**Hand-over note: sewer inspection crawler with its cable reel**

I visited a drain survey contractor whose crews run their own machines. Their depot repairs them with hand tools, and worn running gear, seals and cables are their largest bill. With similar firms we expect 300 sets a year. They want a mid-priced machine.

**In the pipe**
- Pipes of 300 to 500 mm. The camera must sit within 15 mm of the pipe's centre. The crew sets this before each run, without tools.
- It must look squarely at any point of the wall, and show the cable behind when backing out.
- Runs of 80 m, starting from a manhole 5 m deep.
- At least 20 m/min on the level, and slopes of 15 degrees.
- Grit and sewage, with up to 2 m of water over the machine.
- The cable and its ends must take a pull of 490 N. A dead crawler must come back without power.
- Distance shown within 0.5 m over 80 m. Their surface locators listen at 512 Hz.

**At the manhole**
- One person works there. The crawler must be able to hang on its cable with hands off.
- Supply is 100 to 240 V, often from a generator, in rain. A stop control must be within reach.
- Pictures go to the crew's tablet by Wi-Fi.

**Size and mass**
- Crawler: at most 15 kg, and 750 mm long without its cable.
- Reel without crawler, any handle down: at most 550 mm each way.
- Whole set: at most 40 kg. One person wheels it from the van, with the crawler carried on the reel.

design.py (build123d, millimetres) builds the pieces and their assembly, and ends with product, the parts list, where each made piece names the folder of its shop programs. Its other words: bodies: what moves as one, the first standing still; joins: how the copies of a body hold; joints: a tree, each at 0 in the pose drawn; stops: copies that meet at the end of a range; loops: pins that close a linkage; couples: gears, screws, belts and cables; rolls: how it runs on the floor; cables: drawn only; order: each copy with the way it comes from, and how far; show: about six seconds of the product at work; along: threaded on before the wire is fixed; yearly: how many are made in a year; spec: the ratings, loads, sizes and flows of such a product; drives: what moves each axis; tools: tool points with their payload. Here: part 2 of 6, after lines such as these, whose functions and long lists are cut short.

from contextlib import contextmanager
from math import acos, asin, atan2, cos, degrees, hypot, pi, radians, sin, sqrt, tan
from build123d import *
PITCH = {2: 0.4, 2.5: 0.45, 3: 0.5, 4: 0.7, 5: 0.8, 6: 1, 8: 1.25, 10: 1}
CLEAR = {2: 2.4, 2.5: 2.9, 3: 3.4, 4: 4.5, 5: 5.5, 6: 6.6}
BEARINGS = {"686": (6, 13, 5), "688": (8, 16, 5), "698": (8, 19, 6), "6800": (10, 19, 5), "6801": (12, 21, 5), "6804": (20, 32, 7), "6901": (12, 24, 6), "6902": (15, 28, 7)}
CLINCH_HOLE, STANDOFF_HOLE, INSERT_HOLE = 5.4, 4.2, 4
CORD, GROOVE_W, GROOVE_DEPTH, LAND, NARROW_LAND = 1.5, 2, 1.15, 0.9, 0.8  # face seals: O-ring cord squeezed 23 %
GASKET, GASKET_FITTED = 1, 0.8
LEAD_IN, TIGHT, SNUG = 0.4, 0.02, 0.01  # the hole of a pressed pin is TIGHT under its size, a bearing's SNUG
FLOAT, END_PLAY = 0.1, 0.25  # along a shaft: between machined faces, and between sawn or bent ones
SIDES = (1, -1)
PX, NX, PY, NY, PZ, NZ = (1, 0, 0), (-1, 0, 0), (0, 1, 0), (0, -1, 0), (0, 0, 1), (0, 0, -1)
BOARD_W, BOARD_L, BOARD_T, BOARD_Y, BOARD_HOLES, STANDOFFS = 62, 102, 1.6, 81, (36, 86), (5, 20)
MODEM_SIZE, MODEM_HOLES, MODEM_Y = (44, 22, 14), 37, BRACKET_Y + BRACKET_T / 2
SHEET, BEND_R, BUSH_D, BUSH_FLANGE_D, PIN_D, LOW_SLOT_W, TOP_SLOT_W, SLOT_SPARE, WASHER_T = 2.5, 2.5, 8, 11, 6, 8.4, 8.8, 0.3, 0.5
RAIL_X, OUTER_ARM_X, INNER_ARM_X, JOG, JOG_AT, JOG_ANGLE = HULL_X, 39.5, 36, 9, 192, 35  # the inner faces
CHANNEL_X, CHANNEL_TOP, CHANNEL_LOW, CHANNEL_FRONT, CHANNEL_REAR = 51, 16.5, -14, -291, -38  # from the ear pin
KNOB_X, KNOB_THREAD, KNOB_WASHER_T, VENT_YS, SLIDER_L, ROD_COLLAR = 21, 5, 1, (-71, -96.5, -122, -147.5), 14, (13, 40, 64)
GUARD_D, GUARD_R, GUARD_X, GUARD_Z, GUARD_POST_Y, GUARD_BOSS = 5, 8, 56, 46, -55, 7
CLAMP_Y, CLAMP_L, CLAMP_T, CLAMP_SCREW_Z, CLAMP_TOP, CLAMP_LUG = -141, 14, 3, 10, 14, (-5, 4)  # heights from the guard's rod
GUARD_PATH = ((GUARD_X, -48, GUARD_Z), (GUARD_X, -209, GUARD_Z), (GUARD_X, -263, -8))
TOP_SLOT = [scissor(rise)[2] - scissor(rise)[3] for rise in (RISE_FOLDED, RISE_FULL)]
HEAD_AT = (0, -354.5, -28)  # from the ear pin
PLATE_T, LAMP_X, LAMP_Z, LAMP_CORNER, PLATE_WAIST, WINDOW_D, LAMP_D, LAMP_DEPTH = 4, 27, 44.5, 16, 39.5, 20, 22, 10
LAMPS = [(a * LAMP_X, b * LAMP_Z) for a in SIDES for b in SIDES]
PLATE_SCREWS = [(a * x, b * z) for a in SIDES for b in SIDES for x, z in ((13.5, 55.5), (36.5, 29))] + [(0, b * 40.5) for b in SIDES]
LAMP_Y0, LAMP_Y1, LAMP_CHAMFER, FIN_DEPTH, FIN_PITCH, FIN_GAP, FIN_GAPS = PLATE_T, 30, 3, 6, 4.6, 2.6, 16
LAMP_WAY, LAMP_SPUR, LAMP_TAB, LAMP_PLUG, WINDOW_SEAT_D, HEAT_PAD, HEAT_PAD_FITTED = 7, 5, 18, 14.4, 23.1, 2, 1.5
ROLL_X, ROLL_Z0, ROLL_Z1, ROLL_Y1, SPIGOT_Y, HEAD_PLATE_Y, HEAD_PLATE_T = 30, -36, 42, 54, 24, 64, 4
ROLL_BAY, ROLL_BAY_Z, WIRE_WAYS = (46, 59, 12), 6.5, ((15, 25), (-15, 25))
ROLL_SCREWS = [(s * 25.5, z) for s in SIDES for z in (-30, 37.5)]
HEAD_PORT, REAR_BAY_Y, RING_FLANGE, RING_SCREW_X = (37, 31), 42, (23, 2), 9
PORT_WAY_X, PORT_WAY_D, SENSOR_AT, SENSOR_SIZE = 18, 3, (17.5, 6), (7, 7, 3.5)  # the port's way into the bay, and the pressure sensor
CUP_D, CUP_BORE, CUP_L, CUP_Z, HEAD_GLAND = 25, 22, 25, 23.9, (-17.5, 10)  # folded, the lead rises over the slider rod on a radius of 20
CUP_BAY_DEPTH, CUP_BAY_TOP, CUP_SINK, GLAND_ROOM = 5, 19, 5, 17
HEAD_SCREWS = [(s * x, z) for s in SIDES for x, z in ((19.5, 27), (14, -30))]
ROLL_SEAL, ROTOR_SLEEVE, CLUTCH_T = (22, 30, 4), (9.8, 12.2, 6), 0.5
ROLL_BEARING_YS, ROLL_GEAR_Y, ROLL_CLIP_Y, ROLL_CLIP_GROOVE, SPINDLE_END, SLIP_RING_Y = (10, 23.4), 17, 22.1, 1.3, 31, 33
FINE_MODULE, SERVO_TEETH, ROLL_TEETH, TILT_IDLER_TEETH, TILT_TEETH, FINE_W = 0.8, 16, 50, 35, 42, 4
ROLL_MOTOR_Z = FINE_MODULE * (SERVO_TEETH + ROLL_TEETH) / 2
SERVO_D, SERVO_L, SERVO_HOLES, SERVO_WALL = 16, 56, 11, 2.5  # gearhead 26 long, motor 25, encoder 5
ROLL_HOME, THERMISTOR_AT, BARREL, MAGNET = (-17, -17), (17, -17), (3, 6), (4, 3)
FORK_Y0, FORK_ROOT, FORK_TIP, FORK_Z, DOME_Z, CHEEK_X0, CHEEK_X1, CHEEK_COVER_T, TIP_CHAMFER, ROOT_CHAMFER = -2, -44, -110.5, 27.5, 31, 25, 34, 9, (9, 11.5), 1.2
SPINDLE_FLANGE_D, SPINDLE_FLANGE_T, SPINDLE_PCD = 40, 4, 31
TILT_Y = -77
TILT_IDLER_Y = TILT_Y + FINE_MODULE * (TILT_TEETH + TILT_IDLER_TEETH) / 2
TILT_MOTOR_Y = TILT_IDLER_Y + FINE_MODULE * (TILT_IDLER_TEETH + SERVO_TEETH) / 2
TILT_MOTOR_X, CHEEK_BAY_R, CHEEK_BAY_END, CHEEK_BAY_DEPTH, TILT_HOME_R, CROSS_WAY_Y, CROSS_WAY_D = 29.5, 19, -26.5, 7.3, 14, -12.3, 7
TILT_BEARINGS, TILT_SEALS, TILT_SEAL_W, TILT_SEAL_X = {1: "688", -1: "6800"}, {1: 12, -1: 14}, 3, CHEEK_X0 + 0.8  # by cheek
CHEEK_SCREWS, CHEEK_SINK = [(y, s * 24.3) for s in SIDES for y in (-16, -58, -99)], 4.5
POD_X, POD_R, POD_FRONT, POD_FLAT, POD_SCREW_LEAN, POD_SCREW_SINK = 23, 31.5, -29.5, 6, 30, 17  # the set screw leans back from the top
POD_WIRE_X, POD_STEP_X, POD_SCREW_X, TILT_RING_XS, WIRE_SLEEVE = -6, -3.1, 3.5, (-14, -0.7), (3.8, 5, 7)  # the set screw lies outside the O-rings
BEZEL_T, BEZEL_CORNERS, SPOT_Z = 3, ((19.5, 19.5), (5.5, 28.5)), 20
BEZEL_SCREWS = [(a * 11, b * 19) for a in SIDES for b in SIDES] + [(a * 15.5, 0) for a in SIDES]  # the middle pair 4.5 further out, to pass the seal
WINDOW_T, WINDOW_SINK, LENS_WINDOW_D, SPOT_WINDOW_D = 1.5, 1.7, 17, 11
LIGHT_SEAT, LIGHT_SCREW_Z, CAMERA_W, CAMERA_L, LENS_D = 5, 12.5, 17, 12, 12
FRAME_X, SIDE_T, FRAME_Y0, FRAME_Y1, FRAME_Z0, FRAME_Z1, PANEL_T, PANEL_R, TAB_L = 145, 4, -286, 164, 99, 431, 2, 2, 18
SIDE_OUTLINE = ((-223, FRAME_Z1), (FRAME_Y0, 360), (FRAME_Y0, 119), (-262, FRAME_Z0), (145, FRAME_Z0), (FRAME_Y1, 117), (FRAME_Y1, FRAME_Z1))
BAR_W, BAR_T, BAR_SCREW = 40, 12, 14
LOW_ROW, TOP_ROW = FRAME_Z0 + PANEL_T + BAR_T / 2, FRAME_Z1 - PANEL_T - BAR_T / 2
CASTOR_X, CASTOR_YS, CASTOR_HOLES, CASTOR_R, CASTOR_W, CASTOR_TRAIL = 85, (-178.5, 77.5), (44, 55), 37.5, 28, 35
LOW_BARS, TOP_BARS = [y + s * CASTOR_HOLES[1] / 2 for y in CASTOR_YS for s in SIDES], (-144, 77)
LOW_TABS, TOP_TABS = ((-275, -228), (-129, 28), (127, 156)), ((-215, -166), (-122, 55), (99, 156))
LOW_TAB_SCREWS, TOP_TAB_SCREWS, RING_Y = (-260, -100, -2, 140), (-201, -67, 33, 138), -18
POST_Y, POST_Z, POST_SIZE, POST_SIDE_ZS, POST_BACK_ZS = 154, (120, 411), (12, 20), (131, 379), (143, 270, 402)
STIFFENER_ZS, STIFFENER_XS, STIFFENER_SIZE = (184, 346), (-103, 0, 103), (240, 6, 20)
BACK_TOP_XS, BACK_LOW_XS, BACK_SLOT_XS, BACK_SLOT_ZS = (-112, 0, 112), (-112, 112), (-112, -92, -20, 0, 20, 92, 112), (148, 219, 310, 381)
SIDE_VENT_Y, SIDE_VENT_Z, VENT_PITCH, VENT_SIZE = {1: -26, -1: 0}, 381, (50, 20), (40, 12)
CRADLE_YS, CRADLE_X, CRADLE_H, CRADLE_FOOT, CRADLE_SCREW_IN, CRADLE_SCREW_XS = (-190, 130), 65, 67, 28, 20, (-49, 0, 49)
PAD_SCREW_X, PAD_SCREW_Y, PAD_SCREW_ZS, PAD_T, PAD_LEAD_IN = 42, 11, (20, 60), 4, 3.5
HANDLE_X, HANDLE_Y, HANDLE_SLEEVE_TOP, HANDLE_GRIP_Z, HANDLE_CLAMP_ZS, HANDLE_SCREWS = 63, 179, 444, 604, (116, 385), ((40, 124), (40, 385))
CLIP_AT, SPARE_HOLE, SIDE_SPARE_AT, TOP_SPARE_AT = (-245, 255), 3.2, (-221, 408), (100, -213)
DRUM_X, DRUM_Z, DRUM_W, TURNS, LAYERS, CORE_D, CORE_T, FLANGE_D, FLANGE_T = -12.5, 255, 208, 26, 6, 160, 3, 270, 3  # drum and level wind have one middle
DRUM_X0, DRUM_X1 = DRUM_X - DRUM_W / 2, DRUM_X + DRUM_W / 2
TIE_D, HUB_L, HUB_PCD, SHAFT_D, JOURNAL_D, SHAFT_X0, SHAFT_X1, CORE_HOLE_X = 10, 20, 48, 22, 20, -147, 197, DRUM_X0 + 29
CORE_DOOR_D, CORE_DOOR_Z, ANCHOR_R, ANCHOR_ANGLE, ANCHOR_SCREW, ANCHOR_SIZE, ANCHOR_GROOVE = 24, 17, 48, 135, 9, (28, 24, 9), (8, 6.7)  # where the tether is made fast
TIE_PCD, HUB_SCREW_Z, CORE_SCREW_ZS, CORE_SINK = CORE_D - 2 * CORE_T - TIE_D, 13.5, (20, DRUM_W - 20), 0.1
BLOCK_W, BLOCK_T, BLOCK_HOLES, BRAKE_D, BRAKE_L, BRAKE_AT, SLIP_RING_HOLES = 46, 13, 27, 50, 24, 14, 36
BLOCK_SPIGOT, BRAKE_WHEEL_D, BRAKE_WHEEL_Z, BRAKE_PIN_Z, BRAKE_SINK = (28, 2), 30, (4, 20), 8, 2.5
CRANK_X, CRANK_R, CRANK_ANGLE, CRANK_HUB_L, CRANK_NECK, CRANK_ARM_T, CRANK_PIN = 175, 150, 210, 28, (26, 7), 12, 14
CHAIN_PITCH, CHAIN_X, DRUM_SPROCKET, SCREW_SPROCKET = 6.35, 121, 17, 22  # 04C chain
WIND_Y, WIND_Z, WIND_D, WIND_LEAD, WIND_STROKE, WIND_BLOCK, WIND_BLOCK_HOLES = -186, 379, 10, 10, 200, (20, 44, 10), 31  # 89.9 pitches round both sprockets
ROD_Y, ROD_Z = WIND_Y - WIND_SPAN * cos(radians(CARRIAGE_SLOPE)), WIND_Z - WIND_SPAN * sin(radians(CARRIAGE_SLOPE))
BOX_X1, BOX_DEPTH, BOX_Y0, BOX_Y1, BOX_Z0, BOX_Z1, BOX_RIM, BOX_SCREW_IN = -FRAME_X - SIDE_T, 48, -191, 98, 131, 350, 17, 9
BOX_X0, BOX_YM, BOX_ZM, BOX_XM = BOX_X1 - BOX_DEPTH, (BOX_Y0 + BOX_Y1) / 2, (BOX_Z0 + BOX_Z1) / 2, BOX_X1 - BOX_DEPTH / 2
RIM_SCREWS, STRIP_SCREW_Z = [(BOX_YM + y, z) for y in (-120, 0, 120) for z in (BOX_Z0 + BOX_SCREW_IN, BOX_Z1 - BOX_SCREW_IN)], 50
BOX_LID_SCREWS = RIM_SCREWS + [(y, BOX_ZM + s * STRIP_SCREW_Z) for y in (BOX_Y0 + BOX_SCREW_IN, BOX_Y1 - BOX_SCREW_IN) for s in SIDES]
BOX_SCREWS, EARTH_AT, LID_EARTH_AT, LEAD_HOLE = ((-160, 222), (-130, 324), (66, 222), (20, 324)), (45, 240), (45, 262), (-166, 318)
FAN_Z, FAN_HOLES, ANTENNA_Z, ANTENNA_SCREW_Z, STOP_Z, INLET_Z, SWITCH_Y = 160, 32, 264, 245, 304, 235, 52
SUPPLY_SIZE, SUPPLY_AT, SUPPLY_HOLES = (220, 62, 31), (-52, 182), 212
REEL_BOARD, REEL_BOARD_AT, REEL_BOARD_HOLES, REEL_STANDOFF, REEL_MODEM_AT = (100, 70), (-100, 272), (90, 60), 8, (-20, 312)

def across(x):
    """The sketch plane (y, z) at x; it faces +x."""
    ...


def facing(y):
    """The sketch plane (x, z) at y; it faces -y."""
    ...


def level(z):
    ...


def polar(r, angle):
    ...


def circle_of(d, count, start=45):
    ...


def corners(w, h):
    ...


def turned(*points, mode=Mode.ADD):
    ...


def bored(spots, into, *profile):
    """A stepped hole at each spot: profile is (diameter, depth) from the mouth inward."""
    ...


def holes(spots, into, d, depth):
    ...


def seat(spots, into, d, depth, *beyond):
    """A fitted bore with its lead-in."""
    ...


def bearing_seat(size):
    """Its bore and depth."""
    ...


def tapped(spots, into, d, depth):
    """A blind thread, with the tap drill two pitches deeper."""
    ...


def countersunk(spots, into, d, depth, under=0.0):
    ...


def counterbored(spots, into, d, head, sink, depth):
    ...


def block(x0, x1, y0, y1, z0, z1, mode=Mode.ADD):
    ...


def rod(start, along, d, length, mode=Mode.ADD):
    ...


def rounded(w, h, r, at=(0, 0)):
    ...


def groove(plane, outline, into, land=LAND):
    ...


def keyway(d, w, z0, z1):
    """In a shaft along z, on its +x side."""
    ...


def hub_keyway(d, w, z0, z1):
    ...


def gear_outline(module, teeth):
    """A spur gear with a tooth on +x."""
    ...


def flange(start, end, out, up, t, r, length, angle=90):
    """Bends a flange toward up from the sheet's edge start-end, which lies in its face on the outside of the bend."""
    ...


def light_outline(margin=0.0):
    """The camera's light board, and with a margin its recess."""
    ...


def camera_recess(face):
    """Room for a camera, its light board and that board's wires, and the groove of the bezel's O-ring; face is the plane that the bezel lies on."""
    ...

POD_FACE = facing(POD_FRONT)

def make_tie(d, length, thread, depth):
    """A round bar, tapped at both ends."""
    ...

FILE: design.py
def make_slider_pad():
    with BuildPart() as p:
        extrude(rounded(2 * OUTER_ARM_X - 1, SLIDER_L, 1), GASKET)
        holes([(s * KNOB_X, 0, 0) for s in SIDES], PZ, CLEAR[KNOB_THREAD], GASKET)
    return p.part


def make_top_channel():
    edge, high = CHANNEL_X - SHEET - BEND_R, CHANNEL_TOP - SHEET - BEND_R
    with BuildPart() as p:
        with BuildSketch(level(CHANNEL_TOP - SHEET)):
            Polygon((-edge, CHANNEL_FRONT), (edge, CHANNEL_FRONT), (edge, CHANNEL_REAR), (36, CHANNEL_REAR), (28, CHANNEL_REAR - 14),
                    (-28, CHANNEL_REAR - 14), (-36, CHANNEL_REAR), (-edge, CHANNEL_REAR), align=None)
            with Locations(*((0, y) for y in VENT_YS)):
                SlotOverall(78, 4, mode=Mode.SUBTRACT)
            with Locations(*((s * KNOB_X, sum(TOP_SLOT) / 2) for s in SIDES)):
                SlotCenterToCenter(TOP_SLOT[1] - TOP_SLOT[0], CLEAR[KNOB_THREAD], rotation=90, mode=Mode.SUBTRACT)
        extrude(amount=SHEET)
        for s in SIDES:
            flange((s * edge, CHANNEL_FRONT, CHANNEL_TOP), (s * edge, CHANNEL_REAR, CHANNEL_TOP), (s, 0, 0), NZ, SHEET, BEND_R, 1)
            with BuildSketch(across(s * CHANNEL_X)):
                with Locations((CHANNEL_FRONT / 2, (high + CHANNEL_LOW) / 2)):
                    Rectangle(-CHANNEL_FRONT, high - CHANNEL_LOW)
                with Locations((0, (high + CHANNEL_LOW) / 2)):
                    Circle((high - CHANNEL_LOW) / 2)
                Circle(BUSH_D / 2, mode=Mode.SUBTRACT)
                with Locations(((sum(TOP_SLOT) - SLOT_SPARE) / 2, 0)):
                    SlotOverall(TOP_SLOT[1] - TOP_SLOT[0] + BUSH_D + SLOT_SPARE, TOP_SLOT_W, mode=Mode.SUBTRACT)
            extrude(amount=-s * SHEET)
    return p.part


def make_head_plate():
    """Welded into the channel's mouth. It only carries the head, which is sealed in itself; motor cup and gland pass through its window."""
    x, low, back = CHANNEL_X - SHEET - 0.1, CHANNEL_LOW - HEAD_AT[2], HEAD_PLATE_Y + HEAD_PLATE_T
    to_cup = Vector(0, CUP_Z) - HEAD_GLAND
    with BuildPart() as p:
        with BuildSketch(facing(back)) as s:
            with BuildLine():
                Polyline((0, ROLL_Z1), (x, ROLL_Z1), (x, low))
                RadiusArc((x, low), (ROLL_X, low - 24), -25)
                Polyline((ROLL_X, low - 24), (ROLL_X, ROLL_Z0), (0, ROLL_Z0))
                mirror(about=Plane.YZ)
            make_face()
            fillet([v for v in s.vertices() if abs(v.X) > 1 and v.Y in (ROLL_Z0, ROLL_Z1)], 3)
            with Locations((0, CUP_Z)):
                Circle(CUP_D / 2 + 0.3, mode=Mode.SUBTRACT)
            with Locations(Vector(HEAD_GLAND) + to_cup / 2):
                SlotCenterToCenter(to_cup.length, GLAND_ROOM, rotation=degrees(atan2(to_cup.Y, to_cup.X)), mode=Mode.SUBTRACT)
        extrude(amount=HEAD_PLATE_T, dir=NY)
        holes([(x, back, z) for x, z in HEAD_SCREWS], NY, CLEAR[4], HEAD_PLATE_T)
    return p.part


GUARD_CORNERS = [*GUARD_PATH, *((-x, y, z) for x, y, z in GUARD_PATH[::-1])]
GUARD_REACH = GUARD_X - RAIL_X - SHEET


def make_guard():
    """Shields the lower lamps when folded; it crosses under the fork, behind the lens, to leave the view free."""
    with BuildPart() as p:
        with BuildLine() as path:
            FilletPolyline(*GUARD_CORNERS, radius=GUARD_R)
        with BuildSketch(Plane(GUARD_CORNERS[0], z_dir=NY)):
            Circle(GUARD_D / 2)
        sweep(path=path.line)
    return p.part


def make_guard_post():
    with BuildPart() as p:
        turned((2, 0), (5.5, 0), (5.5, GUARD_REACH + GUARD_BOSS, 0.8), (2, GUARD_REACH + GUARD_BOSS))
        holes([(-6, 0, GUARD_REACH)], PX, GUARD_D + 0.1, 12)
    return p.part


def make_guard_clamp():
    """Origin on the rail's face, level with the rod. Its lug closes round the rod, for a set screw"""
    (low, high), tip = CLAMP_LUG, GUARD_REACH + GUARD_BOSS
    with BuildPart() as p:
        block(0, CLAMP_T, -CLAMP_L / 2, CLAMP_L / 2, low, CLAMP_TOP)
        block(0, tip, -CLAMP_L / 2, CLAMP_L / 2, low, high)
        fillet(p.edges().filter_by(Axis.Y).sort_by_distance((CLAMP_T, 0, high))[0], 2)
        holes([(GUARD_REACH, -CLAMP_L / 2, 0)], PY, GUARD_D + 0.1, CLAMP_L)
        holes([(tip, 0, 0)], NX, 4, GUARD_BOSS)
        holes([(0, 0, CLAMP_SCREW_Z)], PX, CLEAR[4], CLAMP_T)
    return p.part


# ================================================================ lamp housing and roll axis
def lamp_outline():
    with BuildSketch() as s:
        x, z = LAMP_X + LAMP_CORNER + 1.5, LAMP_Z + LAMP_CORNER
        Polygon((PLATE_WAIST, 0), (x, z), (-x, z), (-PLATE_WAIST, 0), (-x, -z), (x, -z), align=None)
        fillet([v for v in s.vertices() if abs(v.Y) > 1], LAMP_CORNER)
        fillet([v for v in s.vertices() if abs(v.Y) < 1], 60)
    return s.sketch


def roll_bay(margin=0.0):
    w, h, r = ROLL_BAY
    return rounded(w + 2 * margin, h + 2 * margin, r + margin, (0, ROLL_BAY_Z))


def roll_outline():
    return rounded(2 * ROLL_X, ROLL_Z1 - ROLL_Z0, 3, (0, (ROLL_Z0 + ROLL_Z1) / 2))


def lamp_bay():
    """What one O-ring goes round: a side's two lamps, and the ways of their wires."""
    (way_x, way_z), lamp = WIRE_WAYS[0], Vector(LAMP_X, LAMP_Z)
    spur, (big, small) = Vector(way_x, way_z) - lamp, (WINDOW_SEAT_D / 2, LAMP_SPUR / 2)
    tangent = degrees(atan2(spur.Y, spur.X) - acos((big - small) / spur.length))
    with BuildSketch() as s:
        with Locations(*((LAMP_X, k * LAMP_Z) for k in SIDES)):
            Circle(big)
        with Locations((LAMP_X, 0)):
            Rectangle(LAMP_WAY, 2 * LAMP_Z)
        with Locations(((way_x + LAMP_X) / 2, way_z)):
            SlotCenterToCenter(LAMP_X - way_x, LAMP_SPUR)
        Polygon(lamp, lamp + polar(big, tangent), lamp + spur + polar(small, tangent), (LAMP_X, way_z), align=None)
        fillet([v for v in s.vertices() if abs(abs(v.X - LAMP_X) - LAMP_WAY / 2) < 0.01], 7)
    return s.sketch


def lamp_face(s):
    """The plane in which that side's lamp bay is drawn."""
    return Plane((0, LAMP_Y0, 0), x_dir=(s, 0, 0), z_dir=(0, -s, 0))


def make_light_plate():
    """Seats metal to metal on the lamp housing, so that machined sizes alone set the squeeze of the heat pads."""
    with BuildPart() as p:
        extrude(facing(0) * lamp_outline(), PLATE_T, dir=PY)
        chamfer(p.edges().group_by(Axis.Y)[0], 0.6)
        bored([(x, PLATE_T, z) for x, z in LAMPS], NY, (WINDOW_SEAT_D, 0), (WINDOW_SEAT_D, 2.1), (WINDOW_D, 2.1), (WINDOW_D, PLATE_T))
        holes([(0, 0, 0)], PY, 23, PLATE_T)
        countersunk([(x, 0, z) for x, z in PLATE_SCREWS], PY, 2.5, PLATE_T)
    return p.part


def make_lamp_housing():
    """The lamps' heat sink, finned at the back; it carries the roll seal and the front roll bearing."""
    top = LAMP_Z + LAMP_CORNER + 3
    with BuildPart() as p:
        extrude(facing(LAMP_Y0) * lamp_outline(), LAMP_Y1 - LAMP_Y0, dir=PY)
        chamfer(p.edges().group_by(Axis.Y)[-1], LAMP_CHAMFER)
        with BuildSketch(facing(LAMP_Y1)):
            for k in range(FIN_GAPS):
                x = (k - (FIN_GAPS - 1) / 2) * FIN_PITCH
                for z0, z1 in ((-top, top),) if abs(x) > ROLL_X + 2 else ((-top, ROLL_Z0), (ROLL_Z1, top)):
                    with Locations((x, (z0 + z1) / 2)):
                        SlotOverall(z1 - z0, FIN_GAP, rotation=90)
        extrude(amount=FIN_DEPTH, dir=NY, mode=Mode.SUBTRACT)
        extrude(facing(LAMP_Y1) * roll_bay(), LAMP_Y1 - ROLL_GEAR_Y, dir=NY, mode=Mode.SUBTRACT)
        d, w = bearing_seat("6804")
        seat([(0, ROLL_GEAR_Y, 0)], NY, d, w, (27, w), (27, ROLL_GEAR_Y - LAMP_Y0))
        seat([(0, LAMP_Y0, 0)], PY, *ROLL_SEAL[1:])
        holes([(ROLL_HOME[0], ROLL_GEAR_Y, ROLL_HOME[1])], NY, BARREL[0] + 0.1, ROLL_GEAR_Y - LAMP_Y0 - 1)
        holes([(THERMISTOR_AT[0], ROLL_GEAR_Y, THERMISTOR_AT[1])], NY, BARREL[0] + 0.1, BARREL[1])
        holes([(x, LAMP_Y0, z) for x, z in LAMPS], PY, LAMP_D + 0.2, LAMP_DEPTH)
        with BuildSketch(facing(LAMP_Y0)):  # ways for the lamps' wires
            with Locations(*((s * LAMP_X, 0) for s in SIDES)):
                SlotCenterToCenter(2 * LAMP_Z - LAMP_D + 4, LAMP_WAY, rotation=90)
            with Locations(*(((x + LAMP_X * x / abs(x)) / 2, z) for x, z in WIRE_WAYS)):
                SlotCenterToCenter(LAMP_X - WIRE_WAYS[0][0], LAMP_SPUR)
        extrude(amount=LAMP_DEPTH, dir=PY, mode=Mode.SUBTRACT)
        for s in SIDES:
            groove(lamp_face(s), lamp_bay(), PY)
        holes([(x, LAMP_Y0 + LAMP_DEPTH, z) for x, z in WIRE_WAYS], PY, 4.5, ROLL_GEAR_Y - LAMP_Y0 - LAMP_DEPTH)
        tapped([(x, LAMP_Y0, z) for x, z in PLATE_SCREWS], PY, 2.5, 7)
        tapped([(x, LAMP_Y1, z) for x, z in ROLL_SCREWS], NY, 3, 8)
    return p.part


LAMP_BOARD_Y = LAMP_Y0 + LAMP_DEPTH - HEAT_PAD_FITTED
REFLECTOR_H, REFLECTOR_FOOT = LAMP_BOARD_Y - BOARD_T - PLATE_T, (3.5, 5)


def make_reflector():
    """Presses its LED board 0.5 into a soft, insulating heat pad, where the stack strays by 0.27; the skirt leaves room for the resistors."""
    inner, outer = REFLECTOR_FOOT
    with BuildPart() as p:
        turned((inner, 0), (outer, 0), (outer, 1.5), (LAMP_D / 2, REFLECTOR_H - 3.5), (LAMP_D / 2, REFLECTOR_H), (WINDOW_D / 2 - 0.5, REFLECTOR_H), (inner, 1.5))
    return p.part

def make_roll_housing():
    """By the screwed port in its side the head is leak-tested, and filled with dry nitrogen."""
    d, w = bearing_seat("6804")
    with BuildPart() as p:
        extrude(facing(LAMP_Y1) * roll_outline(), ROLL_Y1 - LAMP_Y1, dir=PY)
        extrude(facing(SPIGOT_Y) * roll_bay(-0.03), LAMP_Y1 - SPIGOT_Y, dir=PY)
        chamfer(p.edges().group_by(Axis.Y)[0], LEAD_IN)
        extrude(facing(ROLL_Y1) * roll_bay(), ROLL_Y1 - REAR_BAY_Y, dir=NY, mode=Mode.SUBTRACT)
        groove(facing(LAMP_Y1), roll_bay(), PY)
        groove(facing(ROLL_Y1), roll_bay(), NY)
        depth, ring = ROLL_BEARING_YS[1] + w - SPIGOT_Y, SLIP_RING_Y - SPIGOT_Y
        seat([(0, SPIGOT_Y, 0)], PY, d, depth, (28, depth), (28, ring), (12.6, ring), (12.6, ROLL_Y1 - SPIGOT_Y))
        wall = ROLL_Y1 - SPIGOT_Y - SERVO_WALL
        bored([(0, ROLL_Y1, ROLL_MOTOR_Z)], NY, (SERVO_D + 0.5, 0), (SERVO_D + 0.5, wall), (6.1, wall), (6.1, wall + SERVO_WALL))
        holes([(s * SERVO_HOLES / 2, SPIGOT_Y, ROLL_MOTOR_Z) for s in SIDES], PY, CLEAR[2], SERVO_WALL)
        holes([(x, SPIGOT_Y, z) for x, z in WIRE_WAYS], PY, 4.5, ROLL_Y1 - SPIGOT_Y)
        holes([(x, SPIGOT_Y, z) for x, z in (ROLL_HOME, THERMISTOR_AT)], PY, BARREL[0] + 0.1, ROLL_Y1 - SPIGOT_Y)
        holes([(s * RING_SCREW_X, REAR_BAY_Y, 0) for s in SIDES], NY, 2, REAR_BAY_Y - SLIP_RING_Y)
        bored([(ROLL_X, *HEAD_PORT)], NX, (5, 0), (5, 7), (5 - PITCH[5], 7), (5 - PITCH[5], ROLL_X - PORT_WAY_X + PORT_WAY_D))
        holes([(PORT_WAY_X, REAR_BAY_Y, HEAD_PORT[1])], NY, PORT_WAY_D, REAR_BAY_Y - HEAD_PORT[0])
        holes([(x, LAMP_Y1, z) for x, z in ROLL_SCREWS], PY, CLEAR[3], ROLL_Y1 - LAMP_Y1)
    return p.part


def make_motor_cup():
    """The roll housing's rear cover, milled in one piece with the cup over the roll motor's tail. The head hangs on its four blind threads."""
    (w, h, _), spare, end = ROLL_BAY, 0.3, HEAD_PLATE_Y + CUP_L
    with BuildPart() as p:
        extrude(facing(ROLL_Y1) * roll_outline(), HEAD_PLATE_Y - ROLL_Y1, dir=PY)
        rod((0, HEAD_PLATE_Y, CUP_Z), PY, CUP_D, CUP_L)
        chamfer(p.edges().group_by(Axis.Y)[-1], 0.8)
        with BuildSketch(facing(ROLL_Y1)) as bay:  # room for the wires
            add(roll_bay(spare))
            with Locations((0, CUP_BAY_TOP + h / 2)):
                Rectangle(2 * w, h, mode=Mode.SUBTRACT)
            fillet(bay.vertices().group_by(Axis.Y)[-1], 6.5)
        extrude(amount=CUP_BAY_DEPTH, dir=PY, mode=Mode.SUBTRACT)
        holes([(0, ROLL_Y1, CUP_Z)], PY, CUP_BORE, end - (CUP_D - CUP_BORE) / 2 - ROLL_Y1)
        holes([(HEAD_GLAND[0], HEAD_PLATE_Y, HEAD_GLAND[1])], NY, 10, HEAD_PLATE_Y - ROLL_Y1)
        counterbored([(x, HEAD_PLATE_Y, z) for x, z in ROLL_SCREWS], NY, 3, 6, CUP_SINK, HEAD_PLATE_Y - ROLL_Y1)
        tapped([(x, HEAD_PLATE_Y, z) for x, z in HEAD_SCREWS], NY, 4, 7.1)
    return p.part


def make_spindle():
    """z is the head's y. A soft sleeve in its end drives the slip ring's rotor."""
    face, sleeve = FORK_Y0 - SPINDLE_FLANGE_T, SPINDLE_END - ROTOR_SLEEVE[2]
    with BuildPart() as p:
        turned((5, face), (SPINDLE_FLANGE_D / 2 - 0.02, face, LEAD_IN), (SPINDLE_FLANGE_D / 2 - 0.02, FORK_Y0), (11, FORK_Y0), (11, ROLL_BEARING_YS[0], 0.5), (10, ROLL_BEARING_YS[0]),
               (10, ROLL_CLIP_Y), (9.5, ROLL_CLIP_Y), (9.5, ROLL_CLIP_Y + ROLL_CLIP_GROOVE), (10, ROLL_CLIP_Y + ROLL_CLIP_GROOVE), (10, SPINDLE_END, 0.5), (6, SPINDLE_END, LEAD_IN), (6, sleeve), (5, sleeve))
        countersunk([(x, y, FORK_Y0) for x, y in circle_of(SPINDLE_PCD, 4)], NZ, 3, SPINDLE_FLANGE_T)
    return p.part


def make_fine_gear(teeth, shaft, hub_d, hub):
    """Sits on a tolerance ring, which slips before the gear motor is overloaded."""
    with BuildPart() as p:
        extrude(level(hub) * gear_outline(FINE_MODULE, teeth), FINE_W, dir=PZ)
        rod((0, 0, 0), PZ, hub_d, hub)
        seat([(0, 0, hub + FINE_W)], NZ, shaft + 2 * CLUTCH_T, hub + FINE_W)
    return p.part


def make_roll_gear():
    return make_fine_gear(ROLL_TEETH, 20, 23.6, 1)


# ================================================================ fork and camera pod
def cheek_outline():
    dy, dz = TIP_CHAMFER
    with BuildSketch() as s:
        Polygon((FORK_Y0, -FORK_Z), (FORK_Y0, FORK_Z), (FORK_TIP + dy, FORK_Z), (FORK_TIP, FORK_Z - dz), (FORK_TIP, dz - FORK_Z), (FORK_TIP + dy, -FORK_Z), align=None)
    return s.sketch


def cheek_bay():
    with BuildSketch() as s:
        with Locations(((TILT_Y + CHEEK_BAY_END) / 2, 0)):
            SlotCenterToCenter(CHEEK_BAY_END - TILT_Y, 2 * CHEEK_BAY_R)
    return s.sketch


def make_fork():
    """The tilt motor lies across its root; gears run in one cheek, the wires in the other."""
    floor, way = CHEEK_X1 - TILT_SEAL_X, FORK_Y0 - CROSS_WAY_Y + CROSS_WAY_D / 2 + 0.4
    with BuildPart() as p:
        extrude(across(-CHEEK_X1) * cheek_outline(), 2 * CHEEK_X1, dir=PX)
        for s in SIDES:
            with BuildSketch(facing(FORK_Y0)):
                with BuildLine():
                    ThreePointArc((-CHEEK_X0, s * FORK_Z), (0, s * DOME_Z), (CHEEK_X0, s * FORK_Z))
                    Line((-CHEEK_X0, s * FORK_Z), (CHEEK_X0, s * FORK_Z))
                make_face()
            extrude(amount=FORK_Y0 - FORK_ROOT, dir=NY)
        chamfer([e for e in p.edges().group_by(Axis.Y)[-1] if abs(e.center().Z) > 1], ROOT_CHAMFER)
        block(-CHEEK_X0, CHEEK_X0, FORK_TIP, FORK_ROOT, -DOME_Z, DOME_Z, Mode.SUBTRACT)
        for s in SIDES:
            (d, w), seal, lip = bearing_seat(TILT_BEARINGS[s]), TILT_SEALS[s], BEARINGS[TILT_BEARINGS[s]][0] + 1
            seat([(s * CHEEK_X1, TILT_Y, 0)], (-s, 0, 0), d, w, (seal + 2 * LEAD_IN, w), (seal, w + LEAD_IN), (seal, floor), (lip, floor), (lip, CHEEK_X1 - CHEEK_X0))
            groove(across(s * CHEEK_X1), cheek_bay(), (-s, 0, 0), NARROW_LAND)
            tapped([(s * CHEEK_X1, y, z) for y, z in CHEEK_SCREWS], (-s, 0, 0), 2, 4.3)
        holes([(-CHEEK_X1, TILT_MOTOR_Y, 0)], PX, SERVO_D + 0.5, CHEEK_X1 + TILT_MOTOR_X)
        sink = CHEEK_X1 - TILT_MOTOR_X - SERVO_WALL
        bored([(CHEEK_X1, TILT_MOTOR_Y, 0)], NX, (16, 0), (16, sink), (6.1, sink), (6.1, sink + SERVO_WALL))
        holes([(CHEEK_X1, TILT_MOTOR_Y, s * SERVO_HOLES / 2) for s in SIDES], NX, CLEAR[2], sink + SERVO_WALL)
        holes([(CHEEK_X1, TILT_IDLER_Y, 0)], NX, 4 - TIGHT, 7)
        holes([(-CHEEK_X1, TILT_Y, TILT_HOME_R)], PX, BARREL[0] + 0.1, BARREL[1])
        holes([(ROLL_HOME[0], FORK_Y0, ROLL_HOME[1])], NY, MAGNET[0] + 0.1, MAGNET[1])
        seat([(0, FORK_Y0, 0)], NY, SPINDLE_FLANGE_D, SPINDLE_FLANGE_T, (10, SPINDLE_FLANGE_T), (10, way))
        holes([(-CHEEK_X1, CROSS_WAY_Y, 0)], PX, CROSS_WAY_D, CHEEK_X1)
        groove(facing(FORK_Y0 - SPINDLE_FLANGE_T), Face(Wire.make_circle(8)), NY)
        tapped([(x, FORK_Y0 - SPINDLE_FLANGE_T, z) for x, z in circle_of(SPINDLE_PCD, 4)], NY, 3, 7)
    return p.part


def make_cheek_cover():
    outer = CHEEK_X1 + CHEEK_COVER_T
    with BuildPart() as p:
        extrude(across(CHEEK_X1) * cheek_outline(), CHEEK_COVER_T - 4, dir=PX)
        extrude(across(outer - 4) * cheek_outline(), 4, dir=PX, taper=60)
        extrude(across(CHEEK_X1) * cheek_bay(), CHEEK_BAY_DEPTH, dir=PX, mode=Mode.SUBTRACT)
        counterbored([(outer, y, z) for y, z in CHEEK_SCREWS], NX, 2, 4.2, CHEEK_SINK, CHEEK_COVER_T)
    return p.part


TILT_CLIP_X, TILT_CIRCLIP_X, TILT_END, TILT_FLAT = CHEEK_X1 + 0.5 + FINE_W + FLOAT, -CHEEK_X1 - FLOAT, -CHEEK_X1 - 2.5, 3.3
POD_SCREW_WAY = Vector(0, *polar(1, 90 - POD_SCREW_LEAN))
TILT_WIRE_WAY = Vector(polar(1, POD_SCREW_LEAN - 90))  # to the pod's front, when the shaft's flat faces the set screw


def make_tilt_shaft():
    """z is the head's x; the pod's wires come in at the thick end. The thin O-ring passes the pod's wire hole untouched, and the clips' grooves pass the seals' lips."""
    ring = lambda r, z: ((r, z - 0.7), (r - 0.77, z - 0.7), (r - 0.77, z + 0.7), (r, z + 0.7))
    with BuildPart() as p:
        turned((0, TILT_END), (4.5, TILT_END, 0.3), (4.5, TILT_CIRCLIP_X - 1.1), (4.3, TILT_CIRCLIP_X - 1.1), (4.3, TILT_CIRCLIP_X), (4.5, TILT_CIRCLIP_X), (4.99, TILT_CIRCLIP_X + 0.9),
               *ring(4.99, TILT_RING_XS[0]), (4.99, POD_STEP_X, 0.5), (3.99, POD_STEP_X), *ring(3.99, TILT_RING_XS[1]),
               (3.99, TILT_CLIP_X, 0.5), (3, TILT_CLIP_X), (3, TILT_CLIP_X + 0.8), (3.5, TILT_CLIP_X + 0.8), (3.5, TILT_CLIP_X + 2.1, 0.3), (0, TILT_CLIP_X + 2.1))
        holes([(0, 0, TILT_END)], PZ, WIRE_SLEEVE[1], POD_WIRE_X + 2.7 - TILT_END)
        holes([TILT_WIRE_WAY * 6 + (0, 0, POD_WIRE_X)], -TILT_WIRE_WAY, WIRE_SLEEVE[1], 6)
        block(-6, -TILT_FLAT, -5, 5, POD_SCREW_X - 2.5, POD_SCREW_X + 4.5, Mode.SUBTRACT)
    return p.part


def make_tilt_gear():
    return make_fine_gear(TILT_TEETH, 8, 10.5, 0.5)


def make_tilt_idler():
    with BuildPart() as p:
        extrude(level(0.4) * gear_outline(FINE_MODULE, TILT_IDLER_TEETH), FINE_W, dir=PZ)
        rod((0, 0, 0), PZ, 9, CHEEK_BAY_DEPTH - 0.2)
        holes([(0, 0, 0)], PZ, 4.04, CHEEK_BAY_DEPTH)
    return p.part


def make_pod():
    """Origin on the tilt axis."""
    shoulder = POD_R - (POD_X - POD_FLAT) * tan(radians(30))
    half = [(POD_X, shoulder), (POD_FLAT, POD_R), (-POD_FLAT, POD_R), (-POD_X, shoulder)]
    with BuildPart() as p:
        with BuildSketch(facing(0)):
            Polygon(*half, *((-x, -z) for x, z in half), align=None)
        extrude(amount=-POD_FRONT, dir=NY)
        with BuildSketch(facing(0)):
            Polygon((POD_X, 0), *half, (-POD_X, 0), align=None)
        revolve(axis=Axis((0, 0, 0), NX), revolution_arc=180)
        step = POD_X + POD_STEP_X
        seat([(-POD_X, 0, 0)], PX, 10.02, step, (8.02 + 2 * LEAD_IN, step), (8.02, step + LEAD_IN), (8.02, 2 * POD_X))
        holes([(-POD_X, TILT_HOME_R, 0)], PX, MAGNET[0] + 0.1, MAGNET[1])  # meets its switch at the end of the tilt, so that homing has one way to go
        camera_recess(POD_FACE)
        holes([(POD_WIRE_X, POD_FRONT, 0)], PY, WIRE_SLEEVE[1], -POD_FRONT)
        bored([POD_SCREW_WAY * POD_R + (POD_SCREW_X, 0, 0)], -POD_SCREW_WAY, (CLEAR[4], 0), (CLEAR[4], POD_SCREW_SINK), (4, POD_SCREW_SINK), (4, POD_R - 2))
    return p.part


def bezel_outline():
    (x0, z0), (x1, z1) = BEZEL_CORNERS
    half = [(x0, z0), (x1, z1), (-x1, z1), (-x0, z0)]
    with BuildSketch() as s:
        Polygon(*half, *((-x, -z) for x, z in half), align=None)
    return s.sketch


def make_bezel():
    """The same for the head's camera and the rear one. The windows are bedded from the front, so that the water presses them on their shoulders."""
    with BuildPart() as p:
        extrude(bezel_outline(), BEZEL_T, dir=PZ)
        chamfer(p.edges().group_by(Axis.Z)[-1], 0.6)
        for d, zs in ((LENS_WINDOW_D, [0]), (SPOT_WINDOW_D, [SPOT_Z, -SPOT_Z])):
            bored([(0, z, BEZEL_T) for z in zs], NZ, (d + 0.2, 0), (d + 0.2, WINDOW_SINK), (d - 3, WINDOW_SINK), (d - 3, BEZEL_T))
        countersunk([(x, y, BEZEL_T) for x, y in BEZEL_SCREWS], NZ, 2.5, BEZEL_T)
    return p.part


# ================================================================ bare circuit boards
def make_board(size, pattern):
    with BuildPart() as p:
        extrude(rounded(*size, 3), BOARD_T)
        holes([(x, y, 0) for x, y in corners(*pattern)], PZ, 3.2, BOARD_T)
    return p.part


def make_main_board():
    return make_board((BOARD_W, BOARD_L), BOARD_HOLES)


def make_drive_board():
    return make_board((BOARD_W, BOARD_L), BOARD_HOLES)


def make_reel_board():
    return make_board(REEL_BOARD, REEL_BOARD_HOLES)


def make_lamp_board():
    """Its tab lies in the wire way and carries the socket."""
    with BuildPart() as p:
        with BuildSketch() as s:
            Circle(LAMP_D / 2)
            add(rounded(LAMP_WAY - 0.3, LAMP_TAB, 1, (0, -LAMP_TAB / 2)))
            fillet([v for v in s.vertices() if -LAMP_D / 2 < v.Y < -1], 0.5)
        extrude(amount=BOARD_T)
    return p.part


def make_light_board():
    with BuildPart() as p:
        extrude(light_outline(), BOARD_T, dir=PZ)
        holes([(0, 0, 0)], PZ, LENS_D + 0.6, BOARD_T)
        holes([(0, s * LIGHT_SCREW_Z, 0) for s in SIDES], PZ, 2.2, BOARD_T)
    return p.part


# ================================================================ reel: frame
LOW_BAR_SCREWS, TOP_BAR_SCREWS = ([(y + s * BAR_SCREW, z) for y in ys for s in SIDES] for ys, z in ((LOW_BARS, LOW_ROW), (TOP_BARS, TOP_ROW)))
POST_SCREWS, ROD_SCREWS = [(POST_Y, z) for z in POST_SIDE_ZS], [(ROD_Y, ROD_Z)]
FLOOR_SCREWS, TOP_SCREWS = [(y, LOW_ROW) for y in LOW_TAB_SCREWS], [(y, TOP_ROW) for y in TOP_TAB_SCREWS]
WIND_SCREWS = [(WIND_Y, WIND_Z + s * WIND_BLOCK_HOLES / 2) for s in SIDES]
BLOCK_SCREWS = [(y, DRUM_Z + z) for y, z in corners(BLOCK_HOLES, BLOCK_HOLES)]
SUPPLY_SCREWS = [(SUPPLY_AT[0] + s * SUPPLY_HOLES / 2, SUPPLY_AT[1]) for s in SIDES]
REEL_MODEM_SCREWS = [(REEL_MODEM_AT[0] + s * MODEM_HOLES / 2, REEL_MODEM_AT[1]) for s in SIDES]
SLIP_RING_SCREWS = [(s * SLIP_RING_HOLES / 2, DRUM_Z) for s in SIDES]


def make_side(side):
    outer, inward = side * (FRAME_X + SIDE_T), (-side, 0, 0)
    spots = lambda points: [(outer, y, z) for y, z in points]
    with BuildPart() as p:
        with BuildSketch(across(side * FRAME_X)) as s:
            Polygon(*SIDE_OUTLINE, align=None)
            fillet(s.vertices(), 8)
            with Locations((SIDE_VENT_Y[side], SIDE_VENT_Z)), GridLocations(*VENT_PITCH, 4, 3):
                SlotOverall(*VENT_SIZE, mode=Mode.SUBTRACT)
            if side > 0:
                with BuildSketch(mode=Mode.PRIVATE) as window:
                    Polygon((40, -13), (68, -25), (72, 0), (68, 25), (40, 13), align=None)
                    fillet(window.vertices(), 7)
                with Locations((0, DRUM_Z)):
                    with PolarLocations(0, 4):
                        add(window.sketch, mode=Mode.SUBTRACT)
                    with Locations(*(polar(130, 270 + k * a) for k in SIDES for a in (30, 60, 90, 120))):
                        Circle(8, mode=Mode.SUBTRACT)
        extrude(amount=side * SIDE_T)
        holes(spots([(0, DRUM_Z)]), inward, BLOCK_SPIGOT[0] + 0.3, SIDE_T)
        holes(spots([SIDE_SPARE_AT]), inward, SPARE_HOLE, SIDE_T)
        holes(spots([(RING_Y, TOP_ROW)]), inward, CLEAR[4], SIDE_T)
        countersunk(spots(LOW_BAR_SCREWS + TOP_BAR_SCREWS + POST_SCREWS + ROD_SCREWS), inward, 5, SIDE_T)
        countersunk(spots(FLOOR_SCREWS + TOP_SCREWS + WIND_SCREWS), inward, 4, SIDE_T)
        if side > 0:
            holes(spots([(-224, 350)]), inward, 52, SIDE_T)
            holes(spots(BLOCK_SCREWS), inward, CLEAR[4], SIDE_T)
            holes(spots([CLIP_AT]), inward, 3, SIDE_T)
        else:  # under the box
            countersunk(spots(BLOCK_SCREWS), inward, 4, SIDE_T)
            holes(spots([*BOX_SCREWS, *SUPPLY_SCREWS, EARTH_AT]), inward, 4, SIDE_T)
            holes(spots(SLIP_RING_SCREWS + REEL_MODEM_SCREWS), inward, 3, SIDE_T)
            holes(spots([LEAD_HOLE]), inward, 8, SIDE_T)
    return p.part


def make_crank_side():
    return make_side(1)


def make_box_side():
    return make_side(-1)


def make_cross_bar(castors=False):
    with BuildPart() as p:
        Box(2 * FRAME_X, BAR_W, BAR_T)
        for s in SIDES:
            tapped([(s * FRAME_X, k * BAR_SCREW, 0) for k in SIDES], (-s, 0, 0), 5, 12)
        if castors:
            holes([(s * CASTOR_X + k * CASTOR_HOLES[0] / 2, 0, BAR_T / 2) for s in SIDES for k in SIDES], NZ, CLEAR[5], BAR_T)
    return p.part


def make_castor_bar():
    return make_cross_bar(castors=True)


def make_top_bar():
    return make_cross_bar()


def make_post():
    w, d = POST_SIZE
    with BuildPart() as p:
        block(-w / 2, w / 2, -d / 2, d / 2, *POST_Z)
        holes([(-w / 2, 0, z) for z in POST_SIDE_ZS], PX, 5, w)
        tapped([(0, d / 2, z) for z in POST_BACK_ZS], NY, 4, 10)
    return p.part


def make_stiffener():
    with BuildPart() as p:
        Box(*STIFFENER_SIZE)
        holes([(x, STIFFENER_SIZE[1] / 2, 0) for x in STIFFENER_XS], NY, 4, STIFFENER_SIZE[1])
    return p.part


PANEL_IN = PANEL_T + PANEL_R


def tray(z, up, front, tabs, screw_ys, back_xs, row):
    """Floor or top: a sheet with tabs for the side plates and a flange for the back; z is its outer face."""
    edge, rear, leg = FRAME_X - PANEL_IN, FRAME_Y1 - PANEL_IN, TAB_L - PANEL_IN
    block(-edge, edge, front, rear, z, z + up[2] * PANEL_T)
    flange((-130, rear, z), (130, rear, z), PY, up, PANEL_T, PANEL_R, leg)
    holes([(x, FRAME_Y1, row) for x in back_xs], NY, CLINCH_HOLE, PANEL_T)
    for s in SIDES:
        for y0, y1 in tabs:
            flange((s * edge, y0, z), (s * edge, y1, z), (s, 0, 0), up, PANEL_T, PANEL_R, leg)
        holes([(s * FRAME_X, y, row) for y in screw_ys], (-s, 0, 0), CLINCH_HOLE, PANEL_T)


CASTOR_BOLTS = [(s * CASTOR_X + x, y0 + y) for y0 in CASTOR_YS for s in SIDES for x, y in corners(*CASTOR_HOLES)]
CRADLE_SCREWS = [(x, y + s * CRADLE_SCREW_IN) for y, s in zip(CRADLE_YS, SIDES) for x in CRADLE_SCREW_XS]


def make_floor():
    front, edge = FRAME_Y0 + 2 + PANEL_IN, FRAME_X - PANEL_IN
    with BuildPart() as p:
        tray(FRAME_Z0, PZ, front, LOW_TABS, LOW_TAB_SCREWS, BACK_LOW_XS, LOW_ROW)
        flange((-edge, front, FRAME_Z0), (edge, front, FRAME_Z0), NY, PZ, PANEL_T, PANEL_R, 10)
        with BuildSketch(level(FRAME_Z0)):
            with Locations((0, -38)), GridLocations(82, 40, 3, 3):
                SlotOverall(62, 20)
            with Locations((0, -246)), GridLocations(64, 0, 4, 1):
                SlotOverall(46, 18)
        extrude(amount=PANEL_T, mode=Mode.SUBTRACT)
        holes([(x, y, FRAME_Z0) for x, y in CASTOR_BOLTS], PZ, CLEAR[5], PANEL_T)
    return p.part


def make_top():
    front, edge = SIDE_OUTLINE[0][0], FRAME_X - PANEL_IN
    with BuildPart() as p:
        tray(FRAME_Z1, NZ, front, TOP_TABS, (*TOP_TAB_SCREWS, RING_Y), BACK_TOP_XS, TOP_ROW)
        flange((-edge, front, FRAME_Z1), (edge, front, FRAME_Z1), NY, NZ, PANEL_T, PANEL_R, 15, 60)
        holes([(x, y, FRAME_Z1) for x, y in CRADLE_SCREWS], NZ, CLINCH_HOLE, PANEL_T)
        holes([(s * TOP_SPARE_AT[0], TOP_SPARE_AT[1], FRAME_Z1) for s in SIDES], NZ, SPARE_HOLE, PANEL_T)
    return p.part


POST_X = FRAME_X - POST_SIZE[0] / 2
BACK_SCREWS = [(x, TOP_ROW) for x in BACK_TOP_XS] + [(x, LOW_ROW) for x in BACK_LOW_XS] + [(s * POST_X, z) for s in SIDES for z in POST_BACK_ZS]
STIFFENER_SCREWS = [(x, z) for x in STIFFENER_XS for z in STIFFENER_ZS]
HANDLE_HOLES = [(s * x, z) for s in SIDES for x, z in HANDLE_SCREWS]


def make_back():
    with BuildPart() as p:
        with BuildSketch(facing(FRAME_Y1)):
            with Locations((0, (FRAME_Z0 + FRAME_Z1) / 2)):
                RectangleRounded(2 * FRAME_X + 2, FRAME_Z1 - FRAME_Z0, 5)
            with Locations(*((x, z) for x in BACK_SLOT_XS for z in BACK_SLOT_ZS)):
                SlotOverall(40, 9, rotation=90, mode=Mode.SUBTRACT)
        extrude(amount=PANEL_T, dir=PY)
        holes([(x, FRAME_Y1, z) for x, z in BACK_SCREWS + STIFFENER_SCREWS], PY, CLEAR[4], PANEL_T)
        holes([(x, FRAME_Y1, z) for x, z in HANDLE_HOLES], PY, CLINCH_HOLE, PANEL_T)
    return p.part


def make_cradle():
    """Keeps the folded crawler on the reel; the notch passes its socket. Origin at the foot of its outer face."""
    edge, low = CRADLE_X - PANEL_IN, PANEL_IN + 2
    with BuildPart() as p:
        with BuildSketch(facing(0)):
            with Locations((0, (PANEL_IN + CRADLE_H) / 2)):
                Rectangle(2 * edge, CRADLE_H - PANEL_IN)
            with Locations((0, CRADLE_H)):
                SlotOverall(50, 42, rotation=90, mode=Mode.SUBTRACT)
        extrude(amount=PANEL_T, dir=PY)
        flange((2 - edge, 0, PANEL_IN), (edge - 2, 0, PANEL_IN), NZ, PY, PANEL_T, PANEL_R, CRADLE_FOOT - PANEL_IN)
        for s in SIDES:
            flange((s * edge, 0, low), (s * edge, 0, CRADLE_H), (s, 0, 0), PY, PANEL_T, PANEL_R, TAB_L - PANEL_IN)
            holes([(s * PAD_SCREW_X, 0, z) for z in PAD_SCREW_ZS], PY, CLEAR[3], PANEL_T)
            holes([(s * CRADLE_X, PAD_SCREW_Y, z) for z in PAD_SCREW_ZS], (-s, 0, 0), CLEAR[3], PANEL_T)
        holes([(x, CRADLE_SCREW_IN, 0) for x in CRADLE_SCREW_XS], PZ, CLEAR[4], PANEL_T)
    return p.part


def make_cradle_pad(lead_in=PAD_LEAD_IN):
    """Chamfered to lead the crawler in, at both ends, so that it serves left and right."""
    x1, half = CRADLE_X - PANEL_T, (PAD_SCREW_ZS[1] - PAD_SCREW_ZS[0]) / 2
    with BuildPart() as p:
        with BuildSketch(level(-half - 7)) as s:
            Polygon((23, PANEL_T), (x1, PANEL_T), (x1, TAB_L), (x1 - PAD_T, TAB_L), (x1 - PAD_T, PANEL_T + PAD_T), (23, PANEL_T + PAD_T), align=None)
            chamfer(s.vertices().sort_by_distance((x1, PANEL_T, 0))[0], PANEL_R)
        extrude(amount=2 * half + 14)
        for k in SIDES if lead_in else ():
            room = [level(k * (half + 7 - down)) * rounded(60 + 2 * out, 60 + 2 * out, 0.5 + out, (x1 - PAD_T - 30, PANEL_T + PAD_T + 30)) for down, out in ((lead_in, 0), (0, lead_in))]
            loft([face.faces()[0] for face in room], ruled=True, mode=Mode.SUBTRACT)
        holes([(PAD_SCREW_X, PANEL_T, k * half) for k in SIDES], PY, INSERT_HOLE, PAD_T)
        holes([(x1, PAD_SCREW_Y, k * half) for k in SIDES], NX, INSERT_HOLE, PAD_T)
    return p.part

# ================================================================ reel: electrical box
FAN_SCREWS = [(BOX_XM + x, FAN_Z + z) for x, z in corners(FAN_HOLES, FAN_HOLES)]
REEL_BOARD_SCREWS = [(REEL_BOARD_AT[0] + y, REEL_BOARD_AT[1] + z) for y, z in corners(*REEL_BOARD_HOLES)]
SWITCH_CUT, INLET_CUT = (22, 30), (27, 31)  # panel cut-outs of a 30 x 22 rocker and a fused IEC 60320 C14 inlet


def make_box():
    """Its corner seams are filled with sealant; the fan blows outward, and a water-repellent mat lies behind both vents."""
    y0, y1, z0, z1 = BOX_Y0 + PANEL_IN, BOX_Y1 - PANEL_IN, BOX_Z0 + PANEL_IN, BOX_Z1 - PANEL_IN
    wall, rim, x = BOX_DEPTH - 2 * PANEL_IN, BOX_RIM - PANEL_IN, BOX_X0 + PANEL_IN
    on_base = lambda points: [(BOX_X1, y, z) for y, z in points]
    with BuildPart() as p:
        block(BOX_X1 - PANEL_T, BOX_X1, y0, y1, z0, z1)
        for z, outer, out in ((z0, BOX_Z0, NZ), (z1, BOX_Z1, PZ)):
            flange((BOX_X1, y0, z), (BOX_X1, y1, z), out, NX, PANEL_T, PANEL_R, wall)
            flange((x, y0, outer), (x, y1, outer), NX, -Vector(out), PANEL_T, PANEL_R, rim)
            block(x, x + wall, BOX_Y0 + PANEL_T + 0.5, BOX_Y1 - PANEL_T - 0.5, outer, outer - out[2] * PANEL_T)
        for y, outer, out in ((y0, BOX_Y0, NY), (y1, BOX_Y1, PY)):
            flange((BOX_X1, y, z0), (BOX_X1, y, z1), out, NX, PANEL_T, PANEL_R, wall)
            block(BOX_X0, x + wall, outer, outer - out[1] * PANEL_T, BOX_Z0, BOX_Z1)
        holes([(BOX_X0, y, z) for y, z in RIM_SCREWS], PX, CLINCH_HOLE, PANEL_T)
        holes(on_base([*BOX_SCREWS, *SUPPLY_SCREWS, EARTH_AT]), NX, CLEAR[4], PANEL_T)
        holes(on_base(REEL_MODEM_SCREWS), NX, CLEAR[3], PANEL_T)
        holes(on_base(REEL_BOARD_SCREWS), NX, STANDOFF_HOLE, PANEL_T)
        holes(on_base([(0, DRUM_Z)]), NX, 52, PANEL_T)
        holes(on_base([LEAD_HOLE]), NX, 14, PANEL_T)
        with BuildSketch(facing(BOX_Y0)):
            for dz, w in ((-12, 25), (-4, 34), (4, 34), (12, 25)):
                with Locations((BOX_XM, FAN_Z + dz)):
                    SlotOverall(w, 4.5)
        extrude(amount=PANEL_T, dir=PY, mode=Mode.SUBTRACT)
        holes([(x, BOX_Y0, z) for x, z in [*FAN_SCREWS, (BOX_XM, ANTENNA_SCREW_Z)]], PY, CLEAR[3], PANEL_T)
        holes([(BOX_XM, BOX_Y0, ANTENNA_Z)], PY, CLEAR[6], PANEL_T)
        holes([(BOX_XM, BOX_Y1, STOP_Z)], NY, 22.3, PANEL_T)
        with BuildSketch(facing(BOX_Y1)):  # mains inlet and air inlet
            with Locations((BOX_XM, INLET_Z)):
                Rectangle(*INLET_CUT)
            with Locations((BOX_XM, FAN_Z + 10)), GridLocations(0, 8, 1, 6):
                SlotOverall(28, 4.5)
        extrude(amount=PANEL_T, dir=NY, mode=Mode.SUBTRACT)
        with Locations((BOX_XM, SWITCH_Y, BOX_Z1)):
            Box(*SWITCH_CUT, 2 * PANEL_T, mode=Mode.SUBTRACT)
    return p.part


def make_box_strip():
    """Welded in at each end of the box's mouth, for the lid's screws."""
    half = (BOX_Z1 - BOX_Z0) / 2 - BOX_RIM - 1
    with BuildPart() as p:
        block(0, BOX_RIM - PANEL_T, -half, half, 0, PANEL_T)
        holes([(BOX_SCREW_IN - PANEL_T, s * STRIP_SCREW_Z, 0) for s in SIDES], PZ, CLINCH_HOLE, PANEL_T)
    return p.part


LID_X = BOX_X0 - GASKET_FITTED


def box_outline(inset=0):
    return rounded(BOX_Y1 - BOX_Y0 - 2 * inset, BOX_Z1 - BOX_Z0 - 2 * inset, 3, (BOX_YM, BOX_ZM))


def make_box_lid():
    with BuildPart() as p:
        extrude(across(LID_X) * box_outline(), PANEL_T, dir=NX)
        holes([(LID_X, y, z) for y, z in BOX_LID_SCREWS], NX, CLEAR[4], PANEL_T)
        holes([(LID_X, *LID_EARTH_AT)], NX, 4, PANEL_T)  # a flush stud for its earth lead
    return p.part


def make_box_gasket():
    with BuildPart() as p:
        extrude(box_outline(), GASKET, dir=PZ)
        extrude(box_outline(BOX_RIM), GASKET, dir=PZ, mode=Mode.SUBTRACT)
        holes([(y, z, 0) for y, z in BOX_LID_SCREWS], PZ, CLEAR[4], GASKET)
    return p.part


# ================================================================ reel: drum, brake and crank
def make_drum_flange():
    with BuildPart() as p:
        with BuildSketch(mode=Mode.PRIVATE) as window:
            Circle(FLANGE_D / 2 - 12)
            Circle(CORE_D / 2 + 6, mode=Mode.SUBTRACT)
            Polygon((0, 0), polar(FLANGE_D, -23), polar(FLANGE_D, 23), align=None, mode=Mode.INTERSECT)
            fillet(window.vertices(), 8)
        with BuildSketch():
            Circle(FLANGE_D / 2)
            Circle(SHAFT_D / 2 + 0.5, mode=Mode.SUBTRACT)
            with PolarLocations(0, 6):
                add(window.sketch, mode=Mode.SUBTRACT)
            with PolarLocations(53, 4):
                Circle(15, mode=Mode.SUBTRACT)
        extrude(amount=FLANGE_T)
        holes([(x, y, 0) for x, y in circle_of(TIE_PCD, 4)], PZ, CLEAR[5], FLANGE_T)
        holes([(x, y, 0) for x, y in [*circle_of(HUB_PCD, 4), *(polar(ANCHOR_R + s * ANCHOR_SCREW, ANCHOR_ANGLE) for s in SIDES)]], PZ, CLEAR[4], FLANGE_T)
    return p.part


def make_drum_core():
    """Screwed to the tie rods, which drive it: the tether's full pull is 67 N on each screw. The tether comes in at a slant through the hole beside the flange."""
    r, z0, z1 = CORE_D / 2, END_PLAY, DRUM_W - END_PLAY
    with BuildPart() as p:
        turned((r - CORE_T, z0), (r, z0), (r, z1), (r - CORE_T, z1))
        holes([(-r, 0, CORE_DOOR_Z)], PX, CORE_DOOR_D, 2 * CORE_T)
        for x, y in circle_of(CORE_D, 4):
            countersunk([(x, y, z) for z in CORE_SCREW_ZS], (-x, -y, 0), 3, 2 * CORE_T, CORE_SINK)
    return p.part


def make_tether_clip():
    """Squeezes the tether, along y, by 1 on the flange, with its aramid braid folded back under it. The first three turns are lashed to the core and never run off."""
    (w, length, high), (groove_w, depth) = ANCHOR_SIZE, ANCHOR_GROOVE
    with BuildPart() as p:
        block(-w / 2, w / 2, -length / 2, length / 2, 0, high)
        block(-groove_w / 2, groove_w / 2, -length / 2, length / 2, 0, depth, Mode.SUBTRACT)
        holes([(s * ANCHOR_SCREW, 0, 0) for s in SIDES], PZ, 4, high)
    return p.part


def make_tie_rod():
    with BuildPart() as p:
        add(make_tie(TIE_D, DRUM_W, 5, 11))
        holes([(TIE_D / 2, 0, z) for z in CORE_SCREW_ZS], NX, 3, TIE_D)
    return p.part


def make_drum_hub():
    with BuildPart() as p:
        turned((SHAFT_D / 2 + 0.05, 0, LEAD_IN), (30, 0, 0.3), (30, 7, 0.3), (18, 7), (18, HUB_L, 0.5), (SHAFT_D / 2 + 0.05, HUB_L, LEAD_IN))
        hub_keyway(SHAFT_D, 6, 0, HUB_L)
        holes([(x, y, 0) for x, y in circle_of(HUB_PCD, 4)], PZ, 4, 7)
        holes([(-18, 0, HUB_SCREW_Z)], PX, 5, 9)
    return p.part


SHOULDER_X = FRAME_X - BLOCK_T  # the drag spring draws the shaft's shoulder against the crank side's bearing
FREE_SHOULDER_X = 2 * END_PLAY - SHOULDER_X
HUB_KEYS = (DRUM_X0 + 2, DRUM_X1 - HUB_L + 2)


def make_drum_shaft():
    """z is the reel's x. The tether's cores go in at the cross hole and out to the slip ring, whose rotor a soft sleeve drives."""
    r, journal, sleeve = SHAFT_D / 2, JOURNAL_D / 2, SHAFT_X0 + ROTOR_SLEEVE[2] + 1
    with BuildPart() as p:
        turned((5, sleeve), (6, sleeve), (6, SHAFT_X0, LEAD_IN), (journal, SHAFT_X0, 0.5), (journal, FREE_SHOULDER_X), (r, FREE_SHOULDER_X, 0.3), (r, SHOULDER_X, 0.3), (journal, SHOULDER_X),
               (journal, SHAFT_X1, 0.5), (0, SHAFT_X1), (0, CORE_HOLE_X + 6), (5, CORE_HOLE_X + 6))
        holes([(0, r, CORE_HOLE_X)], NY, 9, r)
        for z in HUB_KEYS:
            keyway(SHAFT_D, 6, z, z + 16)
        holes([(0, r, z) for z in (FRAME_X + SIDE_T + BRAKE_PIN_Z, CRANK_X + CRANK_PIN)], NY, 5, SHAFT_D)
        block(r - 1, r, -r, r, CHAIN_X - 11, CHAIN_X - 3, Mode.SUBTRACT)
    return p.part
